Plants that fill 25 kg paper and film bags (feed, fertiliser, dry mortar) still stack them by hand, and they can't find people for it. I want us to build them a four-axis palletizing robot arm on its own stand, with a tool that takes two bags at once off a conveyor. We plan on 200 a year. It works two shifts in powder dust, inside a fenced cell.

Rated load is 100 kg at the tool flange, tool included. It must pick and place with the gripping face anywhere from 0.3 to 1.5 m above the floor and from 1.6 to 2.3 m out from its turning axis. It must swing through at least 280°, so that an infeed and two pallets fit round it, and turn the bags 90° either way. Speeds: at least 130°/s on the arm's axes and 250°/s on the tool. Bags always stay level. On an emergency stop the arm must stand still and keep hold of its bags. Customers will change tools, so the flange is ISO 9409-1-125-6-M10.

The bolted-down feet have to fit in 1.6 × 1.8 m, with everything the tool needs standing on the same frame, and the complete machine must stay under 1.4 t for the forklift. The plant gives us 400 V three-phase and air at 6 bar; keep the mean draw to 11 kW. The control cabinet stands apart and isn't yours. We're machine builders with a decent machining shop and a foundry nearby. Large hard tooling is out at this volume, and two fitters with hand tools, a press and a hoist put each one together.

**Design reasoning**

**What two bags at 2.3 m ask for**

Two bags weigh 50 kg, so the tool may weigh 50 kg. The payload alone tilts the waist with 100 × 9.81 × 2.3 = 2,260 N m. The links, the drives and hard stops come on top, and I estimate 11,000 N m at worst. The bags only ever turn about a vertical axis, so the wrist needs to stay level but doesn't need to tilt under power.

**Keeping the bags level without a motor out there**

A gantry would cover the area, but a portal over a 2.3 m radius is some 4.6 m wide, with posts where the forklifts drive. The floor limit rules it out. A serial arm carries its second drive at the elbow: a 34 kg motor and a 43 kg reducer, 1.05 m out, add 77 × 9.81 × 1.05 = 790 N m to the shoulder. It also needs a motor to level the wrist.

I choose parallel links. Both arm motors sit on the shoulder axis. One turns the lower arm; the other turns a 385 mm crank, which lifts the forearm by its tail through a rear link. Two rods and a triangle at the elbow hold the wrist parallel to the turret. They take the 100 × 9.81 × 0.215 = 211 N m of the offset tool with no motor at all.

**Link lengths from the corners of the field**

The suction lips hang 766 mm below the wrist pivot, so the wrist works from 1.07 to 2.27 m above the floor. A 900 mm stand puts the shoulder at 1.50 m, inside that band. With a lower arm of 1,050 and a forearm of 1,150, the four corners of the field need the lower arm 2–71° forward (it has 40° back to 80° forward) and the forearm 1–73° down (it has −12.5 to 89.5°). The controller keeps crank and lower arm 32–154° apart so that no loop folds flat; the whole field uses 58–127°. Fully stretched within that limit, the flange reaches 2,615 mm.

**Shoulder and crank, with a spring for over half the load**

Weight and payload ask an estimated 3,000 N m of the shoulder. The reducer is rated at 3,700, so holding alone would use four fifths of its continuous rating. A balancer with two nested compression springs pulls with up to 7.1 kN on a 0.25 m lever, or 1,770 N m, and leaves about 1,250. The crank needs an estimated 2,000 N m and has the same drive.

A 35 N m motor through 139:1 gives 4,865 N m, so the reducer sets the limit. At 3,500 rpm the axis could turn at 151°/s; I run it at 148. Each link rides on its own reducer's main bearings, so the two seats needn't be in line more closely than they are milled.

**A waist that cables can pass through**

A motor on the turning axis would block the way for the cables. The waist motor therefore stands to one side. It drives a 26:100 gear pair and a hollow 34.86:1 reducer, 134:1 in all. The 56 mm cable bundle rises through a 68 mm sleeve. The reducer's bearings take 12,700 N m of tilt against the 11,000 estimated.

A soft steel pin under the turret meets buffers on a block, 2° past ±160°. In a full-speed crash the pin bends, which caps the force that the rest of the arm sees.

**Castings, where weldments would need the same boring**

The arm pieces are hubs, forks and curved boxes. Welded, each would take hours of fitting and still need boring. Sand castings suit 200 a year with only patterns and core boxes, and ask for 1.5° of draft, 3 mm of stock and openings for the cores.

Base, turret, crank, rear link, rods and triangle are ductile iron. Lower arm, forearm and wrist, which are bulky and move far, are A356-T6. The lower arm is a box, 182 mm wide with 13 mm walls, and 19 mm side walls at its narrow root.

Elbow, wrist and triangle turn on pairs of taper roller bearings set back to back; the six link eyes have smaller pairs face to face. Their pins and shafts are turned and ground 42CrMo4.

**Lifting bags from above**

A fork or clamp gripper must get under the bag, so it needs gaps in the infeed and room beside each bag on the pallet. Suction needs neither. At 25 kPa, even if only a Ø260 circle of the bag is sucked flat, a head holds 25,000 × 0.053 = 1,330 N, against a bag's 245 N. Paper leaks, so a 5.5 kW side-channel blower supplies volume, where an ejector would eat compressed air.

Each of the two heads floats 70 mm on four posts, to meet bags of unequal height. An air-operated valve on each joins it to the hose or vents it. A spring holds the valve on the vacuum side, so lost air pressure doesn't drop a bag. The tool weighs 46 kg.

The tool axis has a 1 kW motor and an 81:1 reducer. With 10 kg m² on the flange and about 8 more for the motor's own rotor, geared up by 81², its rated 310 N m reaches 296°/s (5.2 rad/s) in about 0.3 s.

**Stand, cables and dust**

The stand is welded from 100 × 100 × 5 tube: a table, with a 1,000 mm square riser under the robot. The blower stands on the table behind the riser.

The cables wind once round inside the base, which takes up the waist's twist. The wrist's leads run in a 25 mm conduit inside both arms, with a reserve coiled in the lower arm. The 75 mm suction hose follows the levelling rods in clips.

Lip seals and caps close the link pivots. Every reducer has a grease nipple on its motor side and a drain on its output side, so new grease passes right through.

**Two fitters and a hoist**

The base is bolted and dowelled to the stand. The turret goes on with its reducer already fitted. Crank and lower arm are set between the cheeks and the reducers pushed in from outside. Input gears slide over the motors' keys and are drawn up with a centre screw, so nothing is pressed through a motor's bearings. Links get their bearings on the bench. The balancer is closed in a press and hung with the lower arm upright, where it is shortest. Gauge pins set each axis to zero.

**Check against the brief**

- Payload: not shown yet. The margin is thin at the shoulder's main bearings, which see an estimated 6,800 of their 7,000 N m of tilt. That and the castings' fatigue must be worked out with the final masses, then tested. Tool and two bags come to 96 of 100 kg, so heavier bags need a lighter tool.
- Working field: the reach is met at all four corners and between them. Low down by the stand's rear corners, a tool turned lengthwise strikes the table: its valves reach in to 1,600 − 545 = 1,055 mm, and the legs stand out to 1,140. The rear legs must move in, and the clearance with bags be tested.
- Swing: met by the axis, 320°. Whether the suction hose follows freely to both ends is to be tested.
- Bag turn: met by the axis, ±100°. Whether the suction hose follows freely that far is to be tested. The bare flange does ±360°, but the twin head's hoses don't.
- Speed: met, 148 and 296°/s. Beyond 2.1 m the waist must start and stop with only 3,000 N m, to spare the shoulder's bearings, so cycles are slower there.
- Level bags: met by the linkage.
- Emergency stop: holding is met. The brakes hold 40 × 139 = 5,560 N m at shoulder and crank, against 1,250 and 2,000, and the blower runs on. Stopping is still open: dropped at speed, the waist's brake gives 40 × 134 = 5,360 N m, over the 3,000 allowed beyond 2.1 m. The drives must slow the arm first, or the reducer's maker allow the shock. If the whole plant loses power the vacuum fades and the bags fall, inside the fence; the buyer must say whether the blower needs a backup supply.
- Flange: met, six M10 on Ø125 and a Ø80 pilot.
- Feet: met, 1,420 × 1,560 mm, with the blower on the same frame. The suction hose loops out behind them, about 1.4 m from the axis.
- Mass: unproven on an estimate of 1,160 kg. The castings may add some 100 kg, which leaves a bare tenth to 1,400; to be summed from the model, then weighed.
- Supply: met, the motors run on 400 V and the valves on 6 bar.
- Mean power: to be worked out over a cycle and tested. The blower alone may take half of the 11 kW.
- Two shifts in dust, grip on leaky bags, and assembly by two fitters: to be tested.
- After a full-speed waist crash the stop pin and its buffer must be replaced. The pin still passes on up to 60 kN × 0.246 m = 14,800 N m; if the shoulder's bearings can't take that, it must yield sooner. That sum is due before release.

design.py (build123d, millimetres) builds the pieces and their assembly, and ends with product, the parts list, where each made piece names the folder of its shop programs. Its other words: bodies: what moves as one, the first standing still; joins: how the copies of a body hold; joints: a tree, each at 0 in the pose drawn; stops: copies that meet at the end of a range; loops: pins that close a linkage; couples: gears, screws, belts and cables; springs: their two ends; cables: drawn only; order: each copy with the way it comes from, and how far; show: about six seconds of the product at work; stands: false if it is held, hung or bolted down; mounted: what a wall, door or bench holds; yearly: how many are made in a year; spec: the ratings, loads, sizes and flows of such a product; drives: what moves each axis; tools: tool points with their payload; tolerances: datums, sizes and fits that matter, by piece. Part 1 of 6:

FILE: design.py
"""Four-axis bag palletizing robot with a twin suction head, on its stand."""

import functools
import math

from build123d import *


def polar(r, angle, about=(0, 0)):
    return (about[0] + r * math.cos(math.radians(angle)), about[1] + r * math.sin(math.radians(angle)))


def ring(pcd, count, start=0, about=(0, 0)):
    return [polar(pcd / 2, start + 360 * k / count, about) for k in range(count)]


def corners(across, along, about=(0, 0)):
    return [(about[0] + i * across / 2, about[1] + j * along / 2) for i, j in ((1, 1), (-1, 1), (-1, -1), (1, -1))]


# ---------------------------------------------------------------- shop sizes
DRAFT, BLEND = 1.5, 4  # of all sand castings
STOCK = 3  # machining stock on cast faces
LEAD_IN = 0.8  # chamfer of seats, spigots and shaft ends
EDGE_BREAK = 0.5  # chamfer of the cut edges that a hand meets
FIT = 0.03  # comes off a ground spigot that slides into its seat
MILLED = 0.07  # a register that is milled round a bought spigot is drawn at the middle of H9
LOOSE_FIT = 0.1  # comes off the spigots of caps, and of pieces whose seat is milled
CENTRE = [(0, 0)]
PITCH = {3: 0.5, 4: 0.7, 5: 0.8, 6: 1, 8: 1.25, 10: 1.5, 12: 1.75, 16: 2, 20: 2.5}
TAP_DRILL = {3: 2.5, 4: 3.3, 5: 4.2, 6: 5, 8: 6.8, 10: 8.5, 12: 10.2, 16: 14, 20: 17.5}
CLEAR = {3: 3.4, 4: 4.5, 5: 5.5, 6: 6.6, 8: 9, 10: 11, 12: 13.5, 16: 17.5, 20: 22}
FINE_PITCH = 1.5  # of the M20 rod ends
CLAMP_HOLE = 7  # for the screws that hold a casting on the machine's table
GAUGE, WRIST_GAUGE = 14, 6  # reamed holes for the pins by which each axis is set to its zero

# ---------------------------------------------------------------- axes and pose
# Links are drawn with x along them and z toward the side that carries the triangle; z = 0 is the arm's middle plane.
STAND_HEIGHT = 900
BASE_HEIGHT, NECK_HEIGHT = 160, 85
SHOULDER = (-240, 355)  # from the waist axis and the turret's underside
LOWER_ARM, FOREARM, CRANK = 1050, 1150, 385
REAR_LEVER, REAR_LEVER_ANGLE = 290, 30
FRONT_LEVER, FRONT_LEVER_ANGLE = 360, 138
TAIL_ANGLE = 4  # between the forearm's axis and its tail
TOOL_AXIS = -215  # from the wrist pivot
ANCHOR_HEIGHT, BALANCER_PLANE = 250, -215
BASE_TURN, ARM_ANGLE, FOREARM_ANGLE, TOOL_TURN = 34, 125.5, 12.5, 48
WAIST_SWING, TOOL_SWING = 160, 360
ARM_LIMITS, FOREARM_LIMITS, FOLD_LIMITS = (50, 170), (-12.5, 89.5), (32, 154)  # FOLD_LIMITS: between crank and lower arm
OVERRUN = 2  # from a limit of the controller to its buffer
REAR_PIN, FRONT_PIN, TAIL_PIN = polar(REAR_LEVER, REAR_LEVER_ANGLE), polar(FRONT_LEVER, FRONT_LEVER_ANGLE), polar(CRANK, TAIL_ANGLE)
HORN_PIN = polar(REAR_LEVER, REAR_LEVER_ANGLE, SHOULDER)
ANCHOR = polar(ANCHOR_HEIGHT, 90, SHOULDER)

# ---------------------------------------------------------------- stand
STAND, TUBE, TUBE_WALL, TUBE_CORNER, STAND_PLATE = 1000, 100, 5, 10, 15
TABLE, TABLE_HEIGHT, LEG_CAP = (1300, 1440), 660, 5
TABLE_AT = (0, (STAND - TABLE[1]) / 2)
LEG_LENGTH, RAIL_LENGTH = STAND_HEIGHT - STAND_PLATE - TABLE_HEIGHT, STAND - 2 * TUBE
TABLE_LEG, CROSS_RAIL, SIDE_RAIL = TABLE_HEIGHT - STAND_PLATE - LEG_CAP, TABLE[0] - 2 * TUBE, TABLE[1] - 2 * TUBE
WELD_VENT = 6
STAND_HOLE_MARGIN = 30  # round the mouth of the base, for the key at the waist screws and for the cover
STAND_FOOT, ANCHOR_BOLTS = 220, corners(160, 160)  # for M16 floor anchors
BLOWER_AT, BLOWER_PLATE, BLOWER_BOLTS = (75, -730), (420, 560), corners(300, 160)
STAND_CLAMPS, BLOWER_CLAMPS = ring(740, 4, 53), corners(240, 160)  # under the feet of base and blower
BEACON_AT, BEACON, BEACON_FOOT = (-535, -890), (86, 120), 30

# ---------------------------------------------------------------- base
FOOT_OUTLINE = [(*polar(r, a + turn), size) for a in (45, 135, 225, 315) for r, turn, size in ((425, -12, 35), (425, 12, 35), (600, 45, -288))]
FOOT_THICKNESS, FOOT_RELIEF = 24, 4
FOOT_PADS, FOOT_PAD = ring(760, 4, 45), (116, 250)
FOOT_BOLTS = [polar(395, a + turn) for a in (45, 135, 225, 315) for turn in (-15, 15)]
FOOT_SPOT, FOOT_SEAT, BOLT_SPOT = 46, 28, 30  # spot faces of the foot bolts and lifting eyes
FOOT_BOSS, FOOT_BOSS_SLOPE = 39, 40  # their bosses slope, so that facing leaves a blunt edge
EYE_BOLTS = ring(800, 4, 45)
BASE_DOWELS, BASE_DOWEL = ring(690, 2, 45), (16, 40)
BASE_CLAMPS = [polar(270, a) for a in (0, 90, 180)]
DRUM, DRUM_ROOM, DRUM_ROOF = 384, 348, 124
MOUTH, COVER_LAP, COVER_SHEET = [(0, 0, DRUM_ROOM / 2), (0, -110, 130)], 22, 2  # a cover shuts the base from below and carries the loop of cables
COVER_SCREWS = [polar(r + COVER_LAP / 2, a, (x, y)) for (x, y, r), angles in zip(MOUTH, (range(-20, 201, 44), range(-135, -44, 45))) for a in angles]
RIB_OUTLINE = [(150, 20), (440, 20), (440, 34), (296, 152), (150, 152)]
RIB, RIB_SPREAD = 18, 60
BOX_WIDTH, BOX_FACE, BOX_BACK, BOX_HEIGHT, BOX_WALL = 372, -300, -56, 156, 16
BOX_ROOM_BACK, BOX_ROOF = -120, 130
PANEL, PANEL_HEIGHT, PANEL_THICKNESS, PANEL_WINDOW = (358, 116), 90, 5, (326, 78)
PANEL_SCREWS = corners(324, 100) + corners(108, 100)
STOP_RADIUS = 246
STOP_BLOCK, STOP_FOOT, STOP_BUFFER_HEIGHT = (42, 76, 78), (132, 26), 52  # STOP_FOOT: length and thickness
STOP_SCREWS, STOP_COUNTERBORE, STOP_DOWELS = corners(86, 48), (20, 13), ring(86, 2)  # the dowels take the blow
# The soft pin is the fuse of a crash. At full reach, load and speed (4.7 kJ) its whole taper yields from 39 kN, and gives 60 mm with 14 % strain and under 60 kN;
# it takes 2.7 kJ, the brake 1.7 and the buffer the rest. Pin and buffer are then renewed.
STOP_PIN_TIP, STOP_PIN_TAPER, STOP_PIN_SHANK = (30, 50), 120, (50, 70)  # diameters and lengths
STOP_PIN_COLLAR, STOP_PIN_PLAY, STOP_PIN_THREAD, STOP_PIN_TOP = (56, 3), 0.2, 24, STOP_PIN_TAPER + STOP_PIN_SHANK[1]
WAIST_GAUGE, WAIST_GAUGE_DEPTH = (220, -30), 16  # radius, and angle on the turret; the hole in the base is blind
# Rectangular connectors, sizes 24B and 10B: place, length of the cut-out, of the screw pattern and of the flange
SOCKETS = {"Power": ((104, 12), 112, 130, 140), "Signal": ((-28, 12), 65, 83, 93)}
SOCKET_CUTOUT, SOCKET_SCREWS, SOCKET_WIDTH = 35, 32, 43
SOCKET_LEVER = [(0, 8.5, 4), (27, 30, 4), (0, 28, 6)]  # one locking lever each, on the upper side
AIR_INLET, EARTH_STUD = (26, -26), (-60, -26)
ROOF_EARTH, FOOT_EARTH, STAND_EARTH, EARTH_BOSS, EARTH_THREAD = (0, -160), (-45, 280), (-45, 380), 28, 16  # bare earthing points, M6
TOOTHED_WASHER, LUG_PALM, LUG_BARREL = (6.4, 11, 0.7), (6.4, 10, 1.7), (3.8, 5.5, 10, 18)  # LUG_BARREL: bore, outside, and its ends from the eye
BUNDLE, BUNDLE_RISE, BASE_CLAMP_AT = 56, 42, (100, -51)  # the clamps of all cables, in the base and on the turret
HATCH_AT, HATCH, HATCH_OPENING, HATCH_THICKNESS = (-126, 0), (92, 76), (68, 64), 2
HATCH_SCREWS = corners(80, 56)
BOARD, BOARD_CORNER, BOARD_THICKNESS, BOARD_SCREWS, STANDOFF = (62, 58), 2, 1.6, corners(54, 50), 8
BOARD_PLUG, CELL_HOLDER_HOLES = (0, -20), [(-8.475, 10), (8.475, 10)]

# ---------------------------------------------------------------- bought drives
MAIN_MOTOR = dict(flange=180, plate=18, spigot=114.3, pcd=200, screw=12, body=176, length=215, brake=(136, 50), encoder=(96, 28),
                  shaft=35, reach=79, key=10, centre_thread=(12, 28), rotor=100, bearing=(80, 21), sockets=[(16, 150, 42), (-14, 195, 20)])
WRIST_MOTOR = dict(flange=130, plate=12, spigot=110, pcd=145, screw=8, body=126, length=135, brake=(110, 30), encoder=(66, 25),
                   shaft=22, reach=55, key=6, centre_thread=(6, 20), rotor=72, bearing=(52, 15), sockets=[(-14, 80, 28), (14, 118, 20)])
MOTOR_PLUGS = {42: "Large motor plug", 28: "Medium motor plug", 20: "Small motor plug"}  # M40 and M23 carry power, M17 only an encoder
MOTOR_SPIGOT, SOCKET_HEIGHT, PLUG_RISE, PLUG_REACH = 4, 12, 20, 42
HOOD_SCREWS = [(-58, 52), (58, 52)]
# Reducers: z = 0 is the flange's face toward the motor; the carrier is the output, at -z.
# cranks: pitch circle, number, first angle and diameter of the bores through which the grease passes the cycloid stage.
WAIST_REDUCER = dict(flange=(390, 24), body=340, depth=80, spigot=10, carrier=270, top=4, output=91, bore=100, ring=24, cranks=(210, 3, 90, 22),
                     screws=ring(362, 12, 23), screw=12, bolts=ring(210, 12, 15), bolt=16, ratio=34.86)
MAIN_REDUCER = dict(flange=(295, 22), body=250, depth=110, spigot=7, carrier=200, top=-18, output=122, bore=52, ring=14, cranks=(120, 3, 60, 24),
                    screws=ring(272, 16, 11.25), screw=12, bolts=[polar(82, a + turn) for a in (0, 120, 240) for turn in (-20, 0, 20)], bolt=16, ratio=139)
WRIST_REDUCER = dict(flange=(165, 25), body=128, depth=45, spigot=7, carrier=100, top=2, output=56, bore=36, ring=8, cranks=(76, 2, 90, 12),
                     screws=ring(146, 8, 22.5), screw=8, bolts=ring(58, 6), bolt=10, ratio=81)
WAIST_REGISTER, WAIST_PILOT, MAIN_REGISTER, MAIN_PILOT = [reducer[part] + MILLED for reducer in (WAIST_REDUCER, MAIN_REDUCER) for part in ("body", "carrier")]
MOTOR_REGISTER = MAIN_MOTOR["spigot"] + MILLED
# A reducer's input gear comes loose. It slides over the motor's key, and a screw of this length draws it against the shaft's end.
INPUT_SCREWS = {"Main": 70, "Wrist": 55}
PILOT = 6  # depth to which a carrier enters the link that it drives
O_RING = 3
MOTOR_O_RING, MOTOR_GROOVE = 1.5, (2.05, 1.15)  # cord, and width and depth of the step round a motor's spigot
CARRIER_SEAT, CARRIER_THREAD = 34, 43  # where the heads of a main reducer's carrier screws bear, and how deep the link is tapped

# ---------------------------------------------------------------- waist
MODULE, GEAR_TEETH, PINION_TEETH, BACKLASH = 2.5, 100, 26, 0.12
GEAR_CENTRES = MODULE * (GEAR_TEETH + PINION_TEETH) / 2
WAIST_MOTOR_ANGLE, WAIST_MOTOR_SEAT = 68, 140
WAIST_MOTOR_AT = polar(GEAR_CENTRES, WAIST_MOTOR_ANGLE)
GEAR_LEVEL, GEAR_FACE, GEAR_BORE, GEAR_SCREWS = 18, 22, 98, ring(120, 6)
PINION_LEVEL, PINION_FACE, PINION_LENGTH, PINION_HUB, PINION_SCREW = 16, 26, 118, 56, 96
PINION_SHOULDER = WAIST_MOTOR_SEAT - MAIN_MOTOR["reach"] - PINION_LEVEL  # a plate and a screw draw it against the end of the motor's shaft
PINION_THROAT, PINION_RECESS, PINION_DRAW_SCREW = 28, 44, 70
SLEEVE, SLEEVE_BORE, SLEEVE_FLANGE, SLEEVE_LENGTH, SLEEVE_SCREWS = 80, 68, (120, 10), 190, ring(100, 4, 45)
SLEEVE_SEAL = (80, 100, 10)

# ---------------------------------------------------------------- turret; outlines run round circles (x, y, r), hollow where r < 0
CHEEK_INNER, CHEEK_OUTER, CHEEK_EDGE, REDUCER_FACE = 150, 190, 28, 200
CHEEK_RING = 156
CHEEK_FRONT = [(*SHOULDER, CHEEK_RING), (-594, 150, -250), (-225, 138, 110)]
NEAR_CHEEK = [(-17, 63, 35), (58, 420, -40), (*HORN_PIN, 48), (-110, 566, -85), *CHEEK_FRONT]
FAR_CHEEK = [(-100, 60, 38), (60, 250, -155), (*SHOULDER, CHEEK_RING), (-150, 560, -55), (*ANCHOR, 38), (-330, 560, -55), *CHEEK_FRONT]
HORN_OUTLINE = [(*HORN_PIN, 45), (-78, 458, 16)]
CABLE_PORT, CABLE_PORT_AT = 64, (SHOULDER[0], SHOULDER[1] - 194)
BELLY, BELLY_WALL = (*CHEEK_FRONT[2][:2], 104), 22
FLOOR_RIBS, FLOOR_RIB, RIB_CLAMP, RIB_SHOULDER = (-120, -200), 24, 131, 135  # two ribs tie the cheeks into the disc, and carry the cables of their motors beside the lugs' path
FLOOR_RIB_OUTLINE = [(side * y, z) for side in (1, -1) for y, z in [(152, 40), (152, RIB_SHOULDER), (112, RIB_SHOULDER), (70, 100)][::side]]
PIN_BOSS, PIN_BOSS_TOP = 96, STOP_PIN_TOP + 3
PIN_ROOM, PIN_ROOM_ROWS = 60, [(0, 110), (90, 62), (STOP_PIN_TAPER, 62)]  # the stop pin bends in it; level and width
CLAMP_POST, TURRET_CLAMP_LEVEL = (26, 30), 118
# Between the cheeks, lugs on the hubs of lower arm and crank meet the two buffers of a post on each cheek
POST_ANGLES, POST_SPANS, POST_THICKNESS, POST_END = {1: -15, -1: 90}, {1: (144, 215), -1: (130, 215)}, 52, 52
# Squeezed by half, in 10 degrees, a post's buffer takes 1.1 kJ and the brake 1 kJ; an overrun at full speed brings 1.5 kJ.
ARM_BUFFER, POST_BUFFER = (50, 40, 10, 20), (63, 63, 12, 24)  # diameter, height, thread and length of the stud
BUFFER_RADII, BUFFER_LEVEL, GAUGE_RADIUS, LUG_TOPS = {1: 175, -1: 161}, 83, 195, {1: 103, -1: 99}
LUG_OUTLINES = {1: [(60, 6, 6), (194, 4, 4), (160, 40, 10), (112, 76, 15), (-40, 30, 10)],  # y counts from the face that meets the buffer
                -1: [(25, 4, 10), (80, -38, 10), (120, -25, -25), (184, 4, 4), (150, 37, 10)]}
DISC_PROFILE = [(0, 2), (235, 2), (235, 10), (224, 36), (204, 45), (166, 45), (157, 54), (153, 72), (143, 80), (0, 80)]
GEAR_ROOM, GEAR_ROOF, PINION_ROOM = 270, 58, 80
MOTOR_BOSS, MOTOR_BOSS_ROOM = 232, 168
NOSE_OUTLINE, NOSE_UNDERSIDE, NOSE_TOP = [(-STOP_RADIUS, 26, 40), (-STOP_RADIUS, -26, 40), (-150, 0, 70)], 2, 66
ANCHOR_FACE = -197
TURRET_CLAMPS = [polar(210, a) for a in (-75, 15, 110)]
MOTOR_PLATE, PLATE_RIM, PLATE_RECESS = 28, 298, 10
GREASE_INLET, TURRET_PORTS, TURRET_TOP = (110, 0), [polar(110, a) for a in (-20, -110)], DISC_PROFILE[-1][1]  # M10 x 1; the turret has an inlet and a vent
PLATE_WASHER = (13, 24, 2.5)  # ISO 7089, 300 HV, on seats left bare of paint; each spreads 55 kN of preload
HOOD_WIDTH, HOOD_TOP, HOOD_SKIRT, HOOD_LENGTH, HOOD_SHEET, HOOD_BEND, HOOD_NOTCH = 190, 134, 26, 170, 2, 4, 140
HOOD_FRONT = [(HOOD_WIDTH / 2, HOOD_SKIRT), (HOOD_WIDTH / 2, HOOD_TOP - 18), (HOOD_WIDTH / 2 - HOOD_BEND - HOOD_SHEET, HOOD_TOP - 12), (HOOD_WIDTH / 2 - HOOD_BEND - HOOD_SHEET, HOOD_TOP - HOOD_BEND - HOOD_SHEET)]
HOOD_TAB, CLINCH_HOLE = (60, MAIN_MOTOR["body"] / 2 + 0.5), 5.4  # width and foot of the tab that props the hood on the motor
FAN, FAN_DEPTH, FAN_OPENING, FAN_AT, FAN_SCREWS = 80, 25, 74, (72, -75), corners(71.5, 71.5)  # FAN_AT: height, place along the motor

# ---------------------------------------------------------------- pivots
LINK_BEARING, LINK_SEAL = (35, 62, 18), (42, 56, 7)  # 32007
WRIST_BEARING, WRIST_SEAL = (50, 80, 20), (60, 80, 8)  # 32010, also in the triangle
ELBOW_BEARING, ELBOW_SEAL = (60, 95, 23), (75, 95, 10)  # 32012
LINK_HOUSING, WRIST_HOUSING, ELBOW_HOUSING = [size[1] - 0.04 for size in (LINK_BEARING, WRIST_BEARING, ELBOW_BEARING)]  # P7
WRIST_JOURNAL, ELBOW_JOURNAL = [size[0] - 0.02 for size in (WRIST_BEARING, ELBOW_BEARING)]  # g6; the inner rings are clamped endwise
LINK_JOURNAL = LINK_BEARING[0] + 0.02  # m6
# Elbow, wrist and triangle each turn on a pair set back to back against a rib (bore, width); the spacer between the inner rings is faced to suit its pair.
ELBOW_RIB, WRIST_RIB, TRIANGLE_RIB, SPACER_WALL = (85, 38), (72, 48), (72, 12), 3.5
SPACER_PLAY, SPACER_NECK = 0.6, 3  # its collar pilots in the rib, so that the shaft finds its bore, and stands back from the rollers
# The pair in a link's eye stands face to face, and so follows its two pins.
LINK_RIB, SHIM, LINK_SHIM = 54, 0.5, (35, 45)  # DIN 988, between the inner rings; chosen in steps of 0.05 to take out the play
EYE, EYE_GAP, EYE_WIDTH = 90, 3, 54
PIN_COLLAR, PIN_SPIGOT, PIN_PLATE = 13, 18, 9
PIN_FOOT, ANCHOR_SPIGOT = 56, 35  # a link pin stands on the floor of its seat, the balancer's pin on its collar
DRIVE_FOOT, DRIVE_SCREWS, DRIVE_COUNTERBORE = (70, 14), ring(54, 6), (21, 12)  # the pins of the rear link are screwed on from behind
CAP_SPIGOT, CAP_THICKNESS, CAP_ROOM = 8, 8, 3
SMALL_CAP, SMALL_CAP_SCREWS = 88, ring(74, 3, 90)
LARGE_CAP, LARGE_CAP_SCREWS = 108, ring(94, 3, 90)
CRANK_COVER, CRANK_COVER_SCREWS, END_CAP = (140, 12), ring(114, 5, 20), (85, 10)
ELBOW_COVER, ELBOW_COVER_SCREWS = (150, 10), ring(122, 6)
LINK_FACE, FRONT_ROD_FACE, REAR_ROD_FACE = -1, 152, 206  # the faces on which the pins stand
HUB_HALF, FORK_INNER, FORK_OUTER = 54, 58, 96
ELBOW_CONE, WRIST_CONE = ELBOW_RIB[1] / 2 + ELBOW_BEARING[2], WRIST_RIB[1] / 2 + WRIST_BEARING[2]  # the outer faces of the inner rings
# A shaft is held by its collar in the far ear, and its sleeve floats in the near one: no bearing pushes the ears apart.
ELBOW_COLLAR, WRIST_COLLAR, COLLAR_WIDTH, CLAMP_GAP, SHAFT_THREADS = 86, 78, 6, 0.2, (21, 24)
COLLAR_SEAT = CAP_SPIGOT - SHIM + COLLAR_WIDTH - CLAMP_GAP

# ---------------------------------------------------------------- links; rows are (x, y0, y1, z0, z1)
ARM_ROWS = [(30, -128, 128, 3, 101), (120, -92, 110, 3, 101), (200, -62, 100, 3, 101), (280, -57, 99, -8, 98), (380, -57, 99, -56, 93), (490, -57, 99, -91, 91),
            (700, -57, 100, -91, 91), (880, -56, 101, -91, 91), (970, -60, 96, -91, 91), (LOWER_ARM, -70, 74, -91, 91)]
ARM_WALL, ARM_EDGE, ARM_PARTING, ARM_ROOM = 13, 18, 68, (150, 815)
ROOT_WALL, ROOT_END = 19, 380  # the side walls are thicker where the arm is narrow
ARM_HUB, ARM_HUB_FLOOR, HUB_BOSS, HUB_FACE = 280, 58, 226, 106
# The hub is open toward the turret, so that the conduit bends about the shoulder's axis
ARM_HUB_OPENING = [(45, 15, 25), (-125, 170, 20), (-170, 170, 20), (-170, -170, 20), (-15, -170, 20), (45, -25, 25)]
HUB_ROOM, HUB_ROOM_FLOOR = [(74, -86, 6), (120, -63, 10), (165, -40, 10), (165, 72, 10), (120, 81, 10), (24, 104, 6), (45, 15, -44), (45, -25, -44)], 16
HUB_WINDOW = (122, 10, 36)  # for the core's print, in the far side
FOLD_BUFFER_LEVEL, FOLD_BOSS = 29, 56  # the eyes of the rear link meet two buffers on the arm's back
ARM_EAR, FORK_THROAT, THROAT_PORT = 156, 835, CABLE_PORT
ARM_WINDOWS, ARM_WINDOW = [(412, 28), (665, 28)], 54
ARM_CLAMPS = [(170, -42), (170, 76), (925, -30), (925, 70)]
CONDUIT, CONDUIT_RISE = 25, 26
GROMMET, THROAT_GROMMET, GROMMET_COLLAR = (CONDUIT, 36, 24), (44, THROAT_PORT, 20), 3  # bore, hole, length; the small one grips the conduit
ARM_CABLE_HOLE = (68, 0, 36)  # where the grommet's collar lies
FOREARM_ROWS = [(-FOREARM, -46, 48, -51, 51), (-1090, -42, 53, -51, 51), (-970, -28, 72, -51, 51), (-810, -8, 105, -51, 51), (-670, 7, 128, -51, 51),
                (-500, 18, 150, -51, 51), (-340, 20, 161, -51, 51), (-150, 12, 163, -51, 51), (0, -10, 157, -51, 51), (110, 12, 140, -51, 47),
                (200, 18, 121, -49, 22), (290, 8, 97, -46, -5), (TAIL_PIN[0], -14, 68, -45, -5)]
FOREARM_WALL, FOREARM_EDGE, FOREARM_PARTING, FOREARM_ROOM = 11, 14, -26, (-1095, 275)
ELBOW_HUB, NOSE_HUB, TAIL_BACK = 124, 104, -47
FOREARM_WINDOW, FOREARM_SLOT = (-329, 88, 50), [(-923, 35, 17), (-857, 45, 17)]
FOREARM_CLAMPS = [(-100, 36), (-100, 135), (-1040, -12), (-1040, 36)]
FOREARM_CABLE_HOLES = [(100, 7.5, 15), (-905, -22, 0)]  # in the underside
CRANK_OUTLINE = [(0, 0, 110), (CRANK, 0, 48)]  # the crank lies behind the lower arm and the link
CRANK_POCKET = [(190, 0, 58), (300, 0, 38)]
CRANK_BACK, CRANK_FRONT, CRANK_HUB_POCKET, CRANK_HUB_FLOOR = -47, -4, 194, -68
LINK_EYE = 160
LINK_OUTLINE = [(0, 0, LINK_EYE / 2), (300, 140, 300), (790, 90, 250), (LOWER_ARM, 0, EYE / 2), (790, 222, -250), (230, 172, -200)]
LINK_CHANNEL = [(140, -72, 36), (300, 140, 284), (790, 90, 234), (975, -32, 34), (790, 222, -266), (230, 172, -216)]
LINK_WEB, LINK_CLAMPS = 12, [(300, -94), (780, -94)]
ROD_DEPTH, ROD_WIDTH, ROD_CHANNEL, ROD_WEB = 58, 36, 34, 12
REAR_CLIPS, FRONT_CLIPS = [185, 880], [120, 935]  # from the lower end and from the wrist
TRIANGLE_OUTLINE = [(0, 0, 62), (290, -222, -300), (*REAR_PIN, 46), (*FRONT_PIN, 46), (-360, -95, -300)]
TRIANGLE_WINDOW = [(-62, 150, 32), (-5, 128, 30), (62, 132, 30)]
TRIANGLE_RECESS = [(0, 128, 52), (140, 138, 34), (-170, 200, 28)]
TRIANGLE_BACK, TRIANGLE_PLATE, TRIANGLE_HUB, TRIANGLE_SHOULDER = 110, (116, 146), 116, 120
TRIANGLE_MIDDLE = TRIANGLE_SHOULDER + WRIST_BEARING[2] + TRIANGLE_RIB[1] / 2
TRIANGLE_FACE = 2 * TRIANGLE_MIDDLE - TRIANGLE_SHOULDER + CAP_SPIGOT
TRIANGLE_CLAMPS = [(150, 140), (-175, 202), (0, 90)]
PIN_HOST, PIN_SPOT = 46, 100  # metal under a pin, and the face round it

# ---------------------------------------------------------------- wrist and tool flange
WRIST_FRAME = [(0, 0, 58), (-48, 85, -35), (*FRONT_PIN, 45), (-334, 170, -40), (-272, -75, 22), (-90, -57, 40)]
WRIST_WINDOW = [(-228, -32, 12), (-180, -25, 20), (-108, 10, 12), (-230, 132, 10)]
WRIST_FAR_ARM = [(0, 0, 58), (-80, 10, -20), (-170, -80, 17), (-90, -57, 40)]
FRAME_INNER, FRAME_OUTER, WRIST_EAR = 72, 93, 112
WRIST_FLOOR, WRIST_FLOOR_TOP, WRIST_RING, WRIST_OPENING = -100, -64, 216, 172
WRIST_BRIDGE, WRIST_CLAMPS = (-125, -68), [(-278, 10), (-85, -10), (-225, 178)]
ADAPTER_FLANGE, ADAPTER_SPIGOT, ADAPTER_DEPTH, ADAPTER_BORE, ADAPTER_SCREWS = (210, 14), 8, 50, 60, ring(192, 8, 22.5)
ADAPTER_PORTS, PORT_DRILL, PORT_THREAD = (0, -27), 9, 11  # for grease, one on each side
JUNCTION_BOX, JUNCTION_AT, JUNCTION_SCREWS = (140, 70, 24), -30, [(-55, -24), (-55, 24)]
JUNCTION_INLETS, JUNCTION_OUTLETS, JUNCTION_PORT = (-30, -8), [(x, -15) for x in (-36, -22, -8, 6)], (12, 8)  # M12 and M8 plugs and push-in fittings
WRIST_CLAMP_AT = (-88, -66)  # on the far arm
ADAPTER_GAUGE, FLANGE_GAUGE, WRIST_GAUGE_DEPTH = -32, 34, 12  # heights of the two holes for the fork that zeroes the tool axis
FLANGE, FLANGE_THICKNESS, FLANGE_NECK, FLANGE_LENGTH, FLANGE_FLOOR = 160, 16, 112, 80, 21
FLANGE_PILOT, FLANGE_SCREWS, FLANGE_DOWEL = 80, ring(125, 6, 30), [polar(62.5, 0)]  # ISO 9409-1-125-6-M10
DOWEL_CLEARANCE_HOLE = 10.1

# ---------------------------------------------------------------- grease goes in on the motor's side of a reducer, and leaves through the piece on its carrier
# Radius, angle and level of the plug, level of the carrier's face, and the reducer
DRAINS = {"Base": (189, 90, 143, BASE_HEIGHT - PILOT, WAIST_REDUCER), "Lower arm": (ARM_HUB / 2, 180, 80, HUB_FACE - PILOT, MAIN_REDUCER),
          "Crank": (112, 180, -85, PILOT - HUB_FACE, MAIN_REDUCER), "Tool flange": (FLANGE_NECK / 2, 90, 65, FLANGE_LENGTH - PILOT, WRIST_REDUCER)}
DRAIN_WELL = (12, 5)  # its diameter, and how far it goes past the plug's level

# ---------------------------------------------------------------- suction tool; heights are below the flange's face
TOOL_PLATE, TOOL_PLATE_THICKNESS, TOOL_SPIGOT = (240, 240), 12, 3
BEAM_LENGTH, BEAM_SPREAD, BEAM = 800, 200, (40, 80)
BEAM_SLOT = [(4 + EDGE_BREAK, 0), (4, EDGE_BREAK), (4, 4.5), (10, 4.5), (10, 7), (5, 12.2)]  # half a slot 8: across, depth
BEAM_LIP, BEAM_BORE, BEAM_ROOM = 4.5, 6.8, (30, 14)
TOOL_PLATE_SCREWS = corners(200, BEAM_SPREAD) + corners(70, BEAM_SPREAD)
TEE_AT, TEE_TONGUE, TEE_SCREWS, TEE_DROP, TEE_RISE, TEE_ARM = (-50, 190), 130, [(-50, 0), (50, 0)], 125, 62, 90
HOSE, BRANCH_HOSE = 75, 50
HEAD_SPACING = 550
CARRIER, CARRIER_THICKNESS, CARRIER_SCREWS = (130, 240), 12, corners(90, BEAM_SPREAD)
HEAD_NECK, HEAD_NECK_LENGTH, NECK_FOOT, NECK_SCREWS = 72, 128, 100, ring(50, 4, 45)
HEAD_PLATE, HEAD_PLATE_THICKNESS, TIE_HOLE = 228, 10, 80
DRIVER_HOLE = 15  # through both plates, under each screw of the carrier
POSTS, POST, POST_LENGTH, POST_THREAD = corners(168, 168), 20, 162, 18
BUSH, BUSH_FLANGE, BUSH_SCREWS, BUSH_PLAY = (32, 80), 8, ring(48, 2), 0.1  # a swinging bag presses its edges with 1 MPa
STOP_SLEEVE, BUSH_END = (32, 12), (BUSH[1] - BUSH_FLANGE) / 2
BOWL, BOWL_HEIGHT, BOWL_WALL, BOWL_ROOF, BOWL_FLANGE = 280, 88, 9, 13, (316, 9)
BOWL_PAD = (190, 6)  # the square step under the posts
VALVE_FACE, VALVE_LEVEL, VALVE_PORT, VALVE_SCREWS = 147, 44, 40, corners(52, 52)
VALVE_BODY, VALVE_CYLINDER, VALVE_SPIGOT, VALVE_OUTLET, VALVE_STROKE = 66, (48, 54), 85, 29, 24
VALVE_CAP = (54, 6, 3)  # diameter, skirt and crown
VALVE_SEAT, VALVE_STEM, VALVE_PISTON, VALVE_VENT = 8, (22, 28), (40, 8), 20
VALVE_LEVELS = (52, 56, 91, 116)  # ends of the chamber, the first guide, the second guide and the vent's room
LIP_SCREWS, LIP_THICKNESS, LIP_SLEEVE = ring(292, 8, 22.5), 5, (5.3, 8, 4)  # the sleeves stop the squeeze at a fifth
LIP_HOLE = 7.7  # grips a sleeve
LIP_PROFILE = [(131, 0), (158, 0), (159, -13), (164, -15), (165, -27), (170, -29), (171, -42), (167, -42), (165, -33), (160, -31), (159, -19), (154, -17), (153, -LIP_THICKNESS), (131, -LIP_THICKNESS)]
SCREEN, SCREEN_THICKNESS, SCREEN_HOLE = 304, 6, 26  # full vacuum gives 60 MPa in the webs even with a loose rim
SCREEN_HOLES = CENTRE + ring(80, 6) + ring(150, 12) + ring(220, 18)
CLIP_WIDTH, CLIP_RISE, CUFF = 14, 48, 35

# ---------------------------------------------------------------- balancer
BARREL, BARREL_WALL, BARREL_BORE, BARREL_START, BARREL_LENGTH, BARREL_SCREWS = 150, 10, 130.5, 96, 595, ring(140, 8, 22.5)  # the bore is honed
COVER_SPIGOT, TOP_COVER_NOSE, TOP_COVER_RIM, BOTTOM_COVER, BARREL_NIPPLE = 6, 55, 14, 18, 420
PISTON, PISTON_THICKNESS, PISTON_SOCKET, PISTON_BAND, VENT = 129, 22, 6, (1.5, 10), 5
# The guide keeps the inner spring straight, as the barrel does the outer one. It is shorter than the solid springs, which the lower arm's buffer stops 3 degrees short of.
SPRING_GUIDE, GUIDE_SCREWS = (40, 70, 240), ring(55, 2)  # bore, outside, length
ROD, ROD_LENGTH, ROD_THREAD, ROD_TAPPED, ROD_BUSH, ROD_WIPER, ROD_NUT = 20, 630, 30, 24, (23, 15), (20, 28, 5), 10
ROD_END_BORE, ROD_END_BALL, ROD_END_HEAD, ROD_END_MALE, ROD_END_FEMALE = 20, 25, 46, 78, 77
THICK_WASHER = (10.5, 28, 4)  # DIN 6340
# Shot-peened and preset CrSi wire; 3.7 to 7.1 kN, 770 MPa at most, and a swing of 270 MPa between arm angles of 110 and 160 degrees.
OUTER_SPRING, INNER_SPRING, SPRING_FREE = (12.5, 126, 18.5), (9.5, 94, 25), 820  # wire, outside, active coils; the inner one is wound left-handed
BALANCER_LENGTH = math.dist(polar(LOWER_ARM, ARM_ANGLE), (0, ANCHOR_HEIGHT))
ROD_START = BALANCER_LENGTH - ROD_END_FEMALE + ROD_THREAD - 3 - ROD_LENGTH
SPRING_START = ROD_START + PISTON_SOCKET
SPRING_LENGTH = BARREL_START + BARREL_LENGTH - COVER_SPIGOT - SPRING_START


# ================================================================ features
UP = (Align.CENTER, Align.CENTER, Align.MIN)


def belt(wheels):
    """The outline that runs anticlockwise round circles (x, y, r), and hollow past those with r < 0."""
    spans = []
    for (x0, y0, r0), (x1, y1, r1) in zip(wheels, wheels[1:] + wheels[:1]):
        way = math.atan2(y1 - y0, x1 - x0) + math.asin((r0 - r1) / math.hypot(x1 - x0, y1 - y0))
        along, out = Vector(math.cos(way), math.sin(way)), Vector(math.sin(way), -math.cos(way))
        spans.append((Vector(x0, y0) + out * r0, Vector(x1, y1) + out * r1, along))
    edges = []
    for (start, end, along), (after, _, _) in zip(spans, spans[1:] + spans[:1]):
        edges += [Edge.make_line(start, end), Edge.make_tangent_arc(end, along, after)]
    return Face(Wire(edges))


def disc(at, d):
    return Face(Wire.make_circle(d / 2, Plane((*at, 0))))


def oblong(size, r, at=(0, 0)):
    return belt([(*p, r) for p in corners(size[0] - 2 * r, size[1] - 2 * r, at)])


def slab(outline, low, high, parting, edge=4):
    """A cast shape from low to high: widest at the parting, drafted both ways, its edges rounded."""
    with BuildPart() as cast:
        for end in (low, high):
            if end != parting:
                extrude(Pos(0, 0, parting) * outline, amount=end - parting, taper=DRAFT)
        levels = cast.edges().group_by(Axis.Z)
        if edge:
            fillet([e for end, rim in ((low, levels[0]), (high, levels[-1])) if end != parting for e in rim], edge)
    return cast.part


def cast_hole(outline, low, high, parting):
    """An opening left by the sand of both flask halves, narrowest at the parting."""
    with BuildPart() as sand:
        for end in (low, high):
            extrude(Pos(0, 0, parting) * outline, amount=end - parting, taper=-2 * DRAFT)
    return sand.part


def beam(rows, parting, edge, wall=0, span=None):
    """A box beam along x that flows through its rows; with wall, the room inside it."""
    steps = [b[0] - a[0] for a, b in zip(rows, rows[1:])]
    rates = [[(v - u) / h for u, v in zip(a, b)] for a, b, h in zip(rows, rows[1:], steps)]
    slopes = [rates[0], *([2 * p * q / (p + q) if p * q > 0 else 0 for p, q in zip(a, b)] for a, b in zip(rates, rates[1:])), rates[-1]]
    first, last = span or (rows[0][0], rows[-1][0])
    count, lean, sections = round((last - first) / 40), math.tan(math.radians(DRAFT)), []
    for i in range(count + 1):
        x = first + (last - first) * i / count
        k = max(j for j in range(len(steps)) if rows[j][0] <= x + 1e-6)
        t, h = (x - rows[k][0]) / steps[k], steps[k]
        _, y0, y1, z0, z1 = [(1 + 2 * t) * (1 - t) ** 2 * a + t * (1 - t) ** 2 * h * p + t * t * (3 - 2 * t) * b + t * t * (t - 1) * h * q
                             for a, b, p, q in zip(rows[k], rows[k + 1], slopes[k], slopes[k + 1])]
        y0, y1, z0, z1, r = y0 + wall, y1 - wall, z0 + wall, z1 - wall, max(edge - wall, 5)
        above, below = (z1 - parting) * lean, (parting - z0) * lean
        shape = Face(Wire.make_polygon([(x, y1, parting), (x, y1 - above, z1), (x, y0 + above, z1), (x, y0, parting), (x, y0 + below, z0), (x, y1 - below, z0)]))
        sections.append(shape.fillet_2d(r, [v for v in shape.vertices() if abs(v.Z - parting) > 1e-6]).outer_wire())
    return Solid.make_loft(sections)


def blend(casting, where=lambda at: True):
    """Fillets the sharp inside corners of a casting, or those at the places that where picks."""
    sides, hollow = {}, []
    for face in casting.faces():
        for edge in face.edges():
            sides.setdefault(edge, []).append(face)
    for edge, faces in sides.items():
        at = edge @ 0.5
        if len(faces) == 2 and where(at):
            first, second = (face.normal_at(at) for face in faces)
            if first.dot(second) < 0.95 and casting.part.is_inside(at + (first - second).normalized() * 0.3):
                hollow.append(edge)
    fillet(hollow, BLEND)


def faces_in(part, plane):
    """The faces of a piece that lie in a plane."""
    return [face for face in part.faces().filter_by(plane) if abs(plane.to_local_coords(face.center()).Z) < 0.001]


def open_edges(face, opening):
    """The outline of a face, and then those of its openings from that diameter up."""
    return [face.outer_wire(), *(wire for wire in face.inner_wires() if wire.length > 3 * opening)]


def break_edges(piece, *planes, opening=math.inf):
    """Chamfers the open edges of the faces in these planes."""
    chamfer([edge for plane in planes for face in faces_in(piece.part, plane) for wire in open_edges(face, opening) for edge in wire.edges()], EDGE_BREAK)


def bevelled(profile):
    """A profile (r, z) in which a third number breaks that corner."""
    points = []
    for before, (r, z, *size), after in zip(profile[-1:] + profile[:-1], profile, profile[1:] + profile[:1]):
        for other in (before, after) if size else ():
            share = size[0] / math.dist((r, z), other[:2])
            points.append((r + (other[0] - r) * share, z + (other[1] - z) * share))
        points += [] if size else [(r, z)]
    return points


def turned(profile):
    """The solid that a profile (r, z) sweeps about z."""
    return Solid.revolve(Face(Wire.make_polygon([(r, 0, z) for r, z in bevelled(profile)])), 360, Axis.Z)


def sleeve(bore, outside, low, high, chamfer=LEAD_IN):
    return [(bore / 2, low, chamfer), (outside / 2, low, chamfer), (outside / 2, high, chamfer), (bore / 2, high, chamfer)]


def cut(profile, points, z, side, frame):
    """Takes a turned shape away at each point of the face at z, which looks toward side."""
    tool = turned([(r, side * h) for r, h in bevelled(profile)])
    add([frame.location * Pos(*p, z) * tool for p in points], mode=Mode.SUBTRACT)


def skim(points, z, d, side=1, frame=Plane.XY):
    """Takes the casting's stock off a round face."""
    cut([(0, 0), (d / 2, 0), (d / 2, 2 * STOCK), (0, 2 * STOCK)], points, z, side, frame)


def break_rim(points, z, d, parting, side=1):
    """Chamfers the faced end of a round boss that is cast d across at its parting."""
    r = d / 2 - abs(z - parting) * math.tan(math.radians(DRAFT))
    cut([(r - EDGE_BREAK, 0), (r + EDGE_BREAK, 0), (r + EDGE_BREAK, -2 * EDGE_BREAK)], points, z, side, Plane.XY)


def drill(points, z, d, depth, side=1, frame=Plane.XY):
    cut([(0, 0), (d / 2, 0), (d / 2, -depth), (0, -depth)], points, z, side, frame)


def seat(points, z, d, depth, side=1, frame=Plane.XY):
    """A fitted bore with its lead-in."""
    cut([(0, 0), (d / 2 + LEAD_IN, 0), (d / 2, -LEAD_IN), (d / 2, -depth), (0, -depth)], points, z, side, frame)


def tap(points, z, m, depth, side=1, frame=Plane.XY):
    """A blind thread, drilled three pitches deeper."""
    core, end = TAP_DRILL[m] / 2, -depth - 3 * PITCH[m]
    cut([(0, 0), (m / 2, 0), (m / 2, -depth), (core, -depth), (core, end), (0, end)], points, z, side, frame)


def countersink(points, z, m, depth, side=1, frame=Plane.XY):
    """A hole for an ISO 10642 screw."""
    r, head = CLEAR[m] / 2, 1.12 * m
    cut([(0, 0), (head, 0), (r, r - head), (r, -depth), (0, -depth)], points, z, side, frame)


def motor_groove(motor):
    return motor["spigot"] + 2 * MOTOR_GROOVE[0]


def motor_register(motor, z):
    """The corners of the O-ring's step at the mouth of a motor's register, from outside in."""
    return [(motor_groove(motor) / 2, z), (motor_groove(motor) / 2, z - MOTOR_GROOVE[1]), (motor["spigot"] / 2, z - MOTOR_GROOVE[1], 0.3)]


def pin_seat(points, z, side=1, frame=Plane.XY, screw=12, depth=PIN_HOST, bore=(PIN_FOOT, PIN_SPIGOT)):
    """The face, bore and through thread that take a link pin."""
    skim(points, z, PIN_SPOT, side, frame)
    seat(points, z, *bore, side, frame)
    drill(points, z, screw, depth, side, frame)


def drive_pin_seat(at):
    """The face and bore of a drive pin, and the holes of its screws."""
    holes = [(at[0] + x, at[1] + y) for x, y in DRIVE_SCREWS]
    skim([at], LINK_FACE, PIN_SPOT)
    seat([at], LINK_FACE, *DRIVE_FOOT)
    drill(holes, LINK_FACE, CLEAR[10], PIN_HOST)
    drill(holes, LINK_FACE - PIN_HOST, *DRIVE_COUNTERBORE, side=-1)


def ribbed_bore(at, low, high, middle, housing, rib):
    """Two bearing seats, one from each face of a hub, and the rib between them."""
    seat([at], high, housing, high - middle - rib[1] / 2)
    seat([at], low, housing, middle - low - rib[1] / 2, side=-1)
    drill([at], high, rib[0], high - low)


def link_eye(points, screws, m=5):
    """The bores of an eye that stands on z = 0: two bearings, a rib and a seal, and the threads of the cap."""
    seat(points, EYE_WIDTH, LINK_HOUSING, EYE_WIDTH + EYE_GAP - PIN_COLLAR)
    seat(points, 0, *LINK_SEAL[1:], side=-1)
    drill(points, EYE_WIDTH, LINK_RIB, EYE_WIDTH)
    tap([(x + u, y + v) for x, y in points for u, v in screws], EYE_WIDTH, m, 2 * m + 2)


def stop_lugs(side, limits, start, parting):
    """The two lugs of a hub, each square to its buffer where the link overruns that limit."""
    face = POST_THICKNESS / 2 + POST_BUFFER[1]
    for limit, past in zip(limits, (-1, 1)):
        outline = belt([(x, -past * (face + y), r) for x, y, r in LUG_OUTLINES[side]][::-past])
        add(Rot(0, 0, POST_ANGLES[side] - limit - past * OVERRUN) * slab(outline, *sorted((start, side * LUG_TOPS[side])), parting, 0))


def drain_holes(piece):
    """The two holes of a grease drain, each as its mouth and its depth: one in from the rim, and a well under a bore of the carrier."""
    rim, angle, level, face, reducer = DRAINS[piece]
    well, turn = reducer["cranks"][0] / 2, Rot(0, 0, angle)
    return (turn * Pos(rim, 0, level) * Rot(0, 90, 0), rim - well), (turn * Pos(well, 0, face) * Rot(180 * (face < level), 0, 0), abs(face - level) + DRAIN_WELL[1])


def grease_drain(piece):
    (port, length), (well, depth) = drain_holes(piece)
    drill(CENTRE, 0, DRAIN_WELL[0], depth, frame=Plane(well))
    drill(CENTRE, 0, PORT_DRILL, length, frame=Plane(port))
    drill(CENTRE, 0, 10, PORT_THREAD, frame=Plane(port))


def gear_outline(teeth):
    """Involute teeth of 20 degrees, the first one on +x."""
    pitch, pressure = MODULE * teeth / 2, math.radians(20)
    base, root, tip = pitch * math.cos(pressure), pitch - 1.25 * MODULE, pitch + MODULE

    def half(r):
        angle = math.acos(min(base / r, 1))
        return math.degrees((math.pi * MODULE / 2 - BACKLASH) / (2 * pitch) + math.tan(pressure) - pressure - math.tan(angle) + angle)

    start, edges = max(root, base), []
    for k in range(teeth):
        turn = 360 * k / teeth
        for side in (-1, 1):
            edges.append(Edge.make_three_point_arc(*[polar(r, turn + side * half(r)) for r in (start, (start + tip) / 2, tip)]))
            if root < base:
                edges.append(Edge.make_line(polar(root, turn + side * half(root)), polar(base, turn + side * half(base))))
        edges.append(Edge.make_line(polar(tip, turn - half(tip)), polar(tip, turn + half(tip))))
        edges.append(Edge.make_line(polar(root, turn + half(root)), polar(root, turn + 360 / teeth - half(root))))
    return Face(Wire(edges))


def plate(outline, thickness, holes=(), openings=()):
    """A flat piece on z = 0; holes are (points, diameter)."""
    with BuildPart() as flat:
        with BuildSketch():
            add(outline)
            for opening in openings:
                add(opening, mode=Mode.SUBTRACT)
            for points, d in holes:
                with Locations(*points):
                    Circle(d / 2, mode=Mode.SUBTRACT)
        extrude(amount=thickness)
    return flat.part


# ================================================================ stand
def stand_tube(length):
    with BuildPart() as tube:
        with BuildSketch():
            RectangleRounded(TUBE, TUBE, TUBE_CORNER)
            RectangleRounded(TUBE - 2 * TUBE_WALL, TUBE - 2 * TUBE_WALL, TUBE_CORNER - TUBE_WALL, mode=Mode.SUBTRACT)
        extrude(amount=length)
        drill([(0, TUBE / 2)], TUBE / 2, WELD_VENT, TUBE_WALL, frame=Plane.XZ)
    return tube.part


def make_stand_leg():
    return stand_tube(LEG_LENGTH)


def make_stand_rail():
    return stand_tube(RAIL_LENGTH)


def make_table_leg():
    return stand_tube(TABLE_LEG)


def make_cross_rail():
    return stand_tube(CROSS_RAIL)


def make_side_rail():
    return stand_tube(SIDE_RAIL)


def make_leg_cap():
    return plate(oblong((TUBE, TUBE), TUBE_CORNER), LEG_CAP)


def make_stand_foot():
    return plate(oblong((STAND_FOOT, STAND_FOOT), 15), STAND_PLATE, [(ANCHOR_BOLTS, 18)])


def mouth(margin=0):
    return belt([(x, y, r + margin) for x, y, r in MOUTH])

def stand_top_flat():
    return plate(oblong((STAND, STAND), TUBE_CORNER), STAND_PLATE, [(FOOT_BOLTS, CLEAR[20])], [mouth(STAND_HOLE_MARGIN)])


def make_stand_top():
    with BuildPart() as top:
        add(stand_top_flat())
        drill(BASE_DOWELS, STAND_PLATE, BASE_DOWEL[0], STAND_PLATE)
        drill([STAND_EARTH], STAND_PLATE, 6, STAND_PLATE)
        drill(STAND_CLAMPS, STAND_PLATE, CLAMP_HOLE, STAND_PLATE)
        break_edges(top, Plane.XY, Plane.XY.offset(STAND_PLATE), opening=DRUM_ROOM)
    return top.part


def blower_plate_flat():
    return plate(oblong(BLOWER_PLATE, 15, (0, 60)), STAND_PLATE, [(BLOWER_BOLTS, CLEAR[16])])


def make_blower_plate():
    with BuildPart() as shelf:
        add(blower_plate_flat())
        drill(BLOWER_CLAMPS, STAND_PLATE, CLAMP_HOLE, STAND_PLATE)
        break_edges(shelf, Plane.XY, Plane.XY.offset(STAND_PLATE))
    return shelf.part


# ================================================================ base
PANEL_PLANE = Plane((0, BOX_FACE, PANEL_HEIGHT), x_dir=(1, 0, 0), z_dir=(0, -1, 0))


@functools.cache
def base_room():
    """The room under the drum and in the connector box, with its mouth in the foot."""
    front = BOX_FACE + BOX_WALL
    with BuildPart() as room:
        add(slab(mouth(), -30, DRUM_ROOF - STOCK, FOOT_RELIEF, 12))
        add(slab(oblong((BOX_WIDTH - 2 * BOX_WALL, BOX_ROOM_BACK - front), 16, (0, (front + BOX_ROOM_BACK) / 2)), FOOT_THICKNESS, BOX_ROOF, FOOT_THICKNESS + 2 * BLEND, BLEND))
        add(slab(disc(ROOF_EARTH, EARTH_BOSS), DRUM_ROOF - STOCK, BOX_ROOF, BOX_ROOF, 0), mode=Mode.SUBTRACT)
        add(slab(disc((0, 0), SLEEVE_BORE), DRUM_ROOF - 20, BASE_HEIGHT + 30, DRUM_ROOF - 20, 0))
    return room.part


@functools.cache
def base_outside():
    with BuildPart() as base:
        add(slab(belt(FOOT_OUTLINE), FOOT_RELIEF, FOOT_THICKNESS, FOOT_RELIEF, 5))
        for k, at in enumerate(FOOT_PADS):
            add(Rot(0, 0, 45 + 90 * k) * slab(oblong(FOOT_PAD, 40, (math.hypot(*at), 0)), -STOCK, FOOT_RELIEF, FOOT_RELIEF, 0))
        add(slab(disc((0, 0), DRUM), FOOT_RELIEF, BASE_HEIGHT + STOCK, FOOT_RELIEF, 3))
        add(slab(oblong((BOX_WIDTH, BOX_BACK - BOX_FACE + 6), 12, (0, (BOX_BACK + BOX_FACE - 6) / 2)), FOOT_RELIEF, BOX_HEIGHT, FOOT_RELIEF, 6))
        add(slab(oblong((STOP_FOOT[0] + 10, STOP_BLOCK[1] + 10), 8, (0, -STOP_RADIUS)), BOX_HEIGHT - 4, BASE_HEIGHT + STOCK, BOX_HEIGHT - 4, 0))
        with BuildPart(mode=Mode.PRIVATE) as rib:
            add(slab(oblong((RIB_OUTLINE[1][0] - 140, RIB + 6), 10, ((RIB_OUTLINE[1][0] + 140) / 2, 0)), RIB_OUTLINE[0][1], BASE_HEIGHT, RIB_OUTLINE[0][1], 0))
            with BuildSketch(Plane.XZ) as side:
                Polygon(*RIB_OUTLINE, align=None)
                fillet(side.vertices().group_by(Axis.Y)[-1].sort_by(Axis.X)[-1], 40)
            extrude(amount=RIB, both=True, mode=Mode.INTERSECT)
        add([Rot(0, 0, a) * Pos(0, side * RIB_SPREAD) * rib.part for a in (45, 135, 225, 315) for side in (-1, 1)])
        flank = [(FOOT_BOSS / 2 + (FOOT_SEAT - z) * math.tan(math.radians(FOOT_BOSS_SLOPE)), z) for z in (FOOT_THICKNESS - 1, FOOT_SEAT + STOCK)]
        add([Pos(*at) * turned([(0, flank[0][1]), *flank, (0, flank[1][1])]) for at in FOOT_BOLTS + EYE_BOLTS])
        add(slab(disc(FOOT_EARTH, EARTH_BOSS), FOOT_THICKNESS - 4, FOOT_SEAT + STOCK, FOOT_THICKNESS - 4, 0))
        blend(base)
    return base.part


def base_window():
    """The flat face of the connector box and its window, both formed by a core."""
    with BuildPart() as window:
        extrude(PANEL_PLANE * oblong(PANEL_WINDOW, 10), amount=-2 * BOX_WALL)
        with Locations((0, BOX_FACE, FOOT_THICKNESS)):
            Box(BOX_WIDTH + 4, 14, BOX_HEIGHT - FOOT_THICKNESS + 4, align=(Align.CENTER, Align.MAX, Align.MIN))
    return window.part


def on_stop_pad(points):
    return [(x, y - STOP_RADIUS) for x, y in points]


def make_base():
    floor = BASE_HEIGHT - PILOT
    with BuildPart() as base:
        add(base_outside())
        add([base_room(), base_window()], mode=Mode.SUBTRACT)
        split(bisect_by=Plane.XY, keep=Keep.TOP)
        split(bisect_by=Plane.XY.offset(BASE_HEIGHT), keep=Keep.BOTTOM)
        break_rim(CENTRE, BASE_HEIGHT, DRUM, FOOT_RELIEF)
        seat(CENTRE, BASE_HEIGHT, WAIST_PILOT, PILOT)
        seat(CENTRE, floor, SLEEVE_FLANGE[0], SLEEVE_FLANGE[1] + 1)
        tap(SLEEVE_SCREWS, floor - SLEEVE_FLANGE[1] - 1, 6, 12)
        skim(WAIST_REDUCER["bolts"], DRUM_ROOF, BOLT_SPOT, side=-1)
        drill(WAIST_REDUCER["bolts"], floor, CLEAR[16], floor - DRUM_ROOF)
        skim(FOOT_BOLTS + EYE_BOLTS, FOOT_SEAT, FOOT_SPOT)
        drill(FOOT_BOLTS, FOOT_SEAT, CLEAR[20], FOOT_SEAT)
        drill(EYE_BOLTS, FOOT_SEAT, 16, FOOT_SEAT)
        drill(BASE_CLAMPS, FOOT_THICKNESS, CLAMP_HOLE, FOOT_THICKNESS)
        drill(on_stop_pad(STOP_SCREWS), BASE_HEIGHT, 12, BASE_HEIGHT - BOX_ROOF)
        drill(on_stop_pad(STOP_DOWELS), BASE_HEIGHT, BASE_DOWEL[0], BASE_DOWEL[1] / 2)
        drill(BASE_DOWELS, FOOT_THICKNESS, BASE_DOWEL[0], FOOT_THICKNESS)
        drill([polar(WAIST_GAUGE[0], WAIST_GAUGE[1] - 90)], BOX_HEIGHT, GAUGE, WAIST_GAUGE_DEPTH)
        for at, z, side in ((ROOF_EARTH, DRUM_ROOF, -1), (FOOT_EARTH, FOOT_SEAT, 1)):
            skim([at], z, BOLT_SPOT, side)
            tap([at], z, 6, EARTH_THREAD, side)
        tap(COVER_SCREWS, FOOT_RELIEF, 6, 12, side=-1)
        grease_drain("Base")
        tap([BASE_CLAMP_AT], DRUM_ROOF - STOCK, 8, 14, side=-1)
        tap(PANEL_SCREWS, 0, 6, 0.75 * BOX_WALL, frame=PANEL_PLANE)
    return base.part


def make_base_cover():
    return plate(mouth(COVER_LAP), COVER_SHEET, [(COVER_SCREWS, CLEAR[6])])


def make_stop_block():
    with BuildPart() as block:
        extrude(oblong((STOP_FOOT[0], STOP_BLOCK[1]), 6), amount=STOP_FOOT[1])
        Box(*STOP_BLOCK, align=UP)
        drill(STOP_SCREWS, STOP_FOOT[1], CLEAR[12], STOP_FOOT[1])
        drill(STOP_SCREWS, STOP_FOOT[1], *STOP_COUNTERBORE)
        drill(STOP_DOWELS, STOP_FOOT[1], BASE_DOWEL[0], STOP_FOOT[1])
        drill([(0, STOP_BUFFER_HEIGHT)], STOP_BLOCK[0] / 2, ARM_BUFFER[2], STOP_BLOCK[0], frame=Plane.YZ)
    return block.part


STOP_PIN_PROFILE = [(0, -STOP_PIN_TIP[1]), (STOP_PIN_TIP[0] / 2, -STOP_PIN_TIP[1], 1.5), (STOP_PIN_TIP[0] / 2, 0), (STOP_PIN_SHANK[0] / 2, STOP_PIN_TAPER - 2 * STOP_PIN_COLLAR[1]),
                    (STOP_PIN_COLLAR[0] / 2, STOP_PIN_TAPER - STOP_PIN_COLLAR[1]), (STOP_PIN_COLLAR[0] / 2, STOP_PIN_TAPER), ((STOP_PIN_SHANK[0] - STOP_PIN_PLAY) / 2, STOP_PIN_TAPER),
                    ((STOP_PIN_SHANK[0] - STOP_PIN_PLAY) / 2, STOP_PIN_TOP, 1.5), (0, STOP_PIN_TOP)]


def make_stop_pin():
    with BuildPart() as pin:
        add(turned(STOP_PIN_PROFILE))
        tap(CENTRE, STOP_PIN_TOP, 12, STOP_PIN_THREAD)
    return pin.part


def socket_screws(name, about=(0, 0)):
    return corners(SOCKETS[name][2], SOCKET_SCREWS, about)


def connector_panel_flat():
    openings = [oblong((length, SOCKET_CUTOUT), 3, at) for at, length, _, _ in SOCKETS.values()] + [oblong(HATCH_OPENING, 3, HATCH_AT)]
    return plate(oblong(PANEL, 8), PANEL_THICKNESS, [(PANEL_SCREWS + [EARTH_STUD], CLEAR[6]), ([AIR_INLET], 16.2)], openings)


def make_connector_panel():
    with BuildPart() as panel:
        add(connector_panel_flat())
        break_edges(panel, Plane.XY, Plane.XY.offset(PANEL_THICKNESS))
        for at, screws in [(SOCKETS[name][0], socket_screws(name)) for name in SOCKETS] + [(HATCH_AT, HATCH_SCREWS)]:
            drill([(at[0] + x, at[1] + y) for x, y in screws], PANEL_THICKNESS, 4, PANEL_THICKNESS)
    return panel.part


def make_battery_cover():
    return plate(oblong(HATCH, 5), HATCH_THICKNESS, [(HATCH_SCREWS, CLEAR[4]), (BOARD_SCREWS, CLEAR[3])])


def make_battery_board():
    return plate(oblong(BOARD, BOARD_CORNER), BOARD_THICKNESS, [(BOARD_SCREWS + CELL_HOLDER_HOLES, 3.2)])


# ================================================================ waist
CABLE_SLEEVE = [(SLEEVE_BORE / 2, 0, 2), (SLEEVE_FLANGE[0] / 2 - LOOSE_FIT / 2, 0, LEAD_IN), (SLEEVE_FLANGE[0] / 2 - LOOSE_FIT / 2, SLEEVE_FLANGE[1], LEAD_IN),
                (SLEEVE / 2, SLEEVE_FLANGE[1]), (SLEEVE / 2, SLEEVE_LENGTH, 2), (SLEEVE_BORE / 2, SLEEVE_LENGTH, 2)]
WAIST_GEAR = [(GEAR_BORE / 2, 0, LEAD_IN), (MODULE * (GEAR_TEETH + 2) / 2, 0), (MODULE * (GEAR_TEETH + 2) / 2, GEAR_FACE), (GEAR_BORE / 2, GEAR_FACE, LEAD_IN)]
WAIST_PINION = [(PINION_RECESS / 2, 0, LEAD_IN), (MODULE * (PINION_TEETH + 2) / 2, 0), (MODULE * (PINION_TEETH + 2) / 2, PINION_FACE), (PINION_HUB / 2, PINION_FACE),
                (PINION_HUB / 2, PINION_LENGTH, LEAD_IN), (MAIN_MOTOR["shaft"] / 2, PINION_LENGTH, LEAD_IN), (MAIN_MOTOR["shaft"] / 2, PINION_SHOULDER),
                (PINION_THROAT / 2, PINION_SHOULDER), (PINION_THROAT / 2, PIN_PLATE), (PINION_RECESS / 2, PIN_PLATE)]
KEYWAY = MAIN_MOTOR["shaft"] / 2 + 3.3  # DIN 6885, 10 x 8
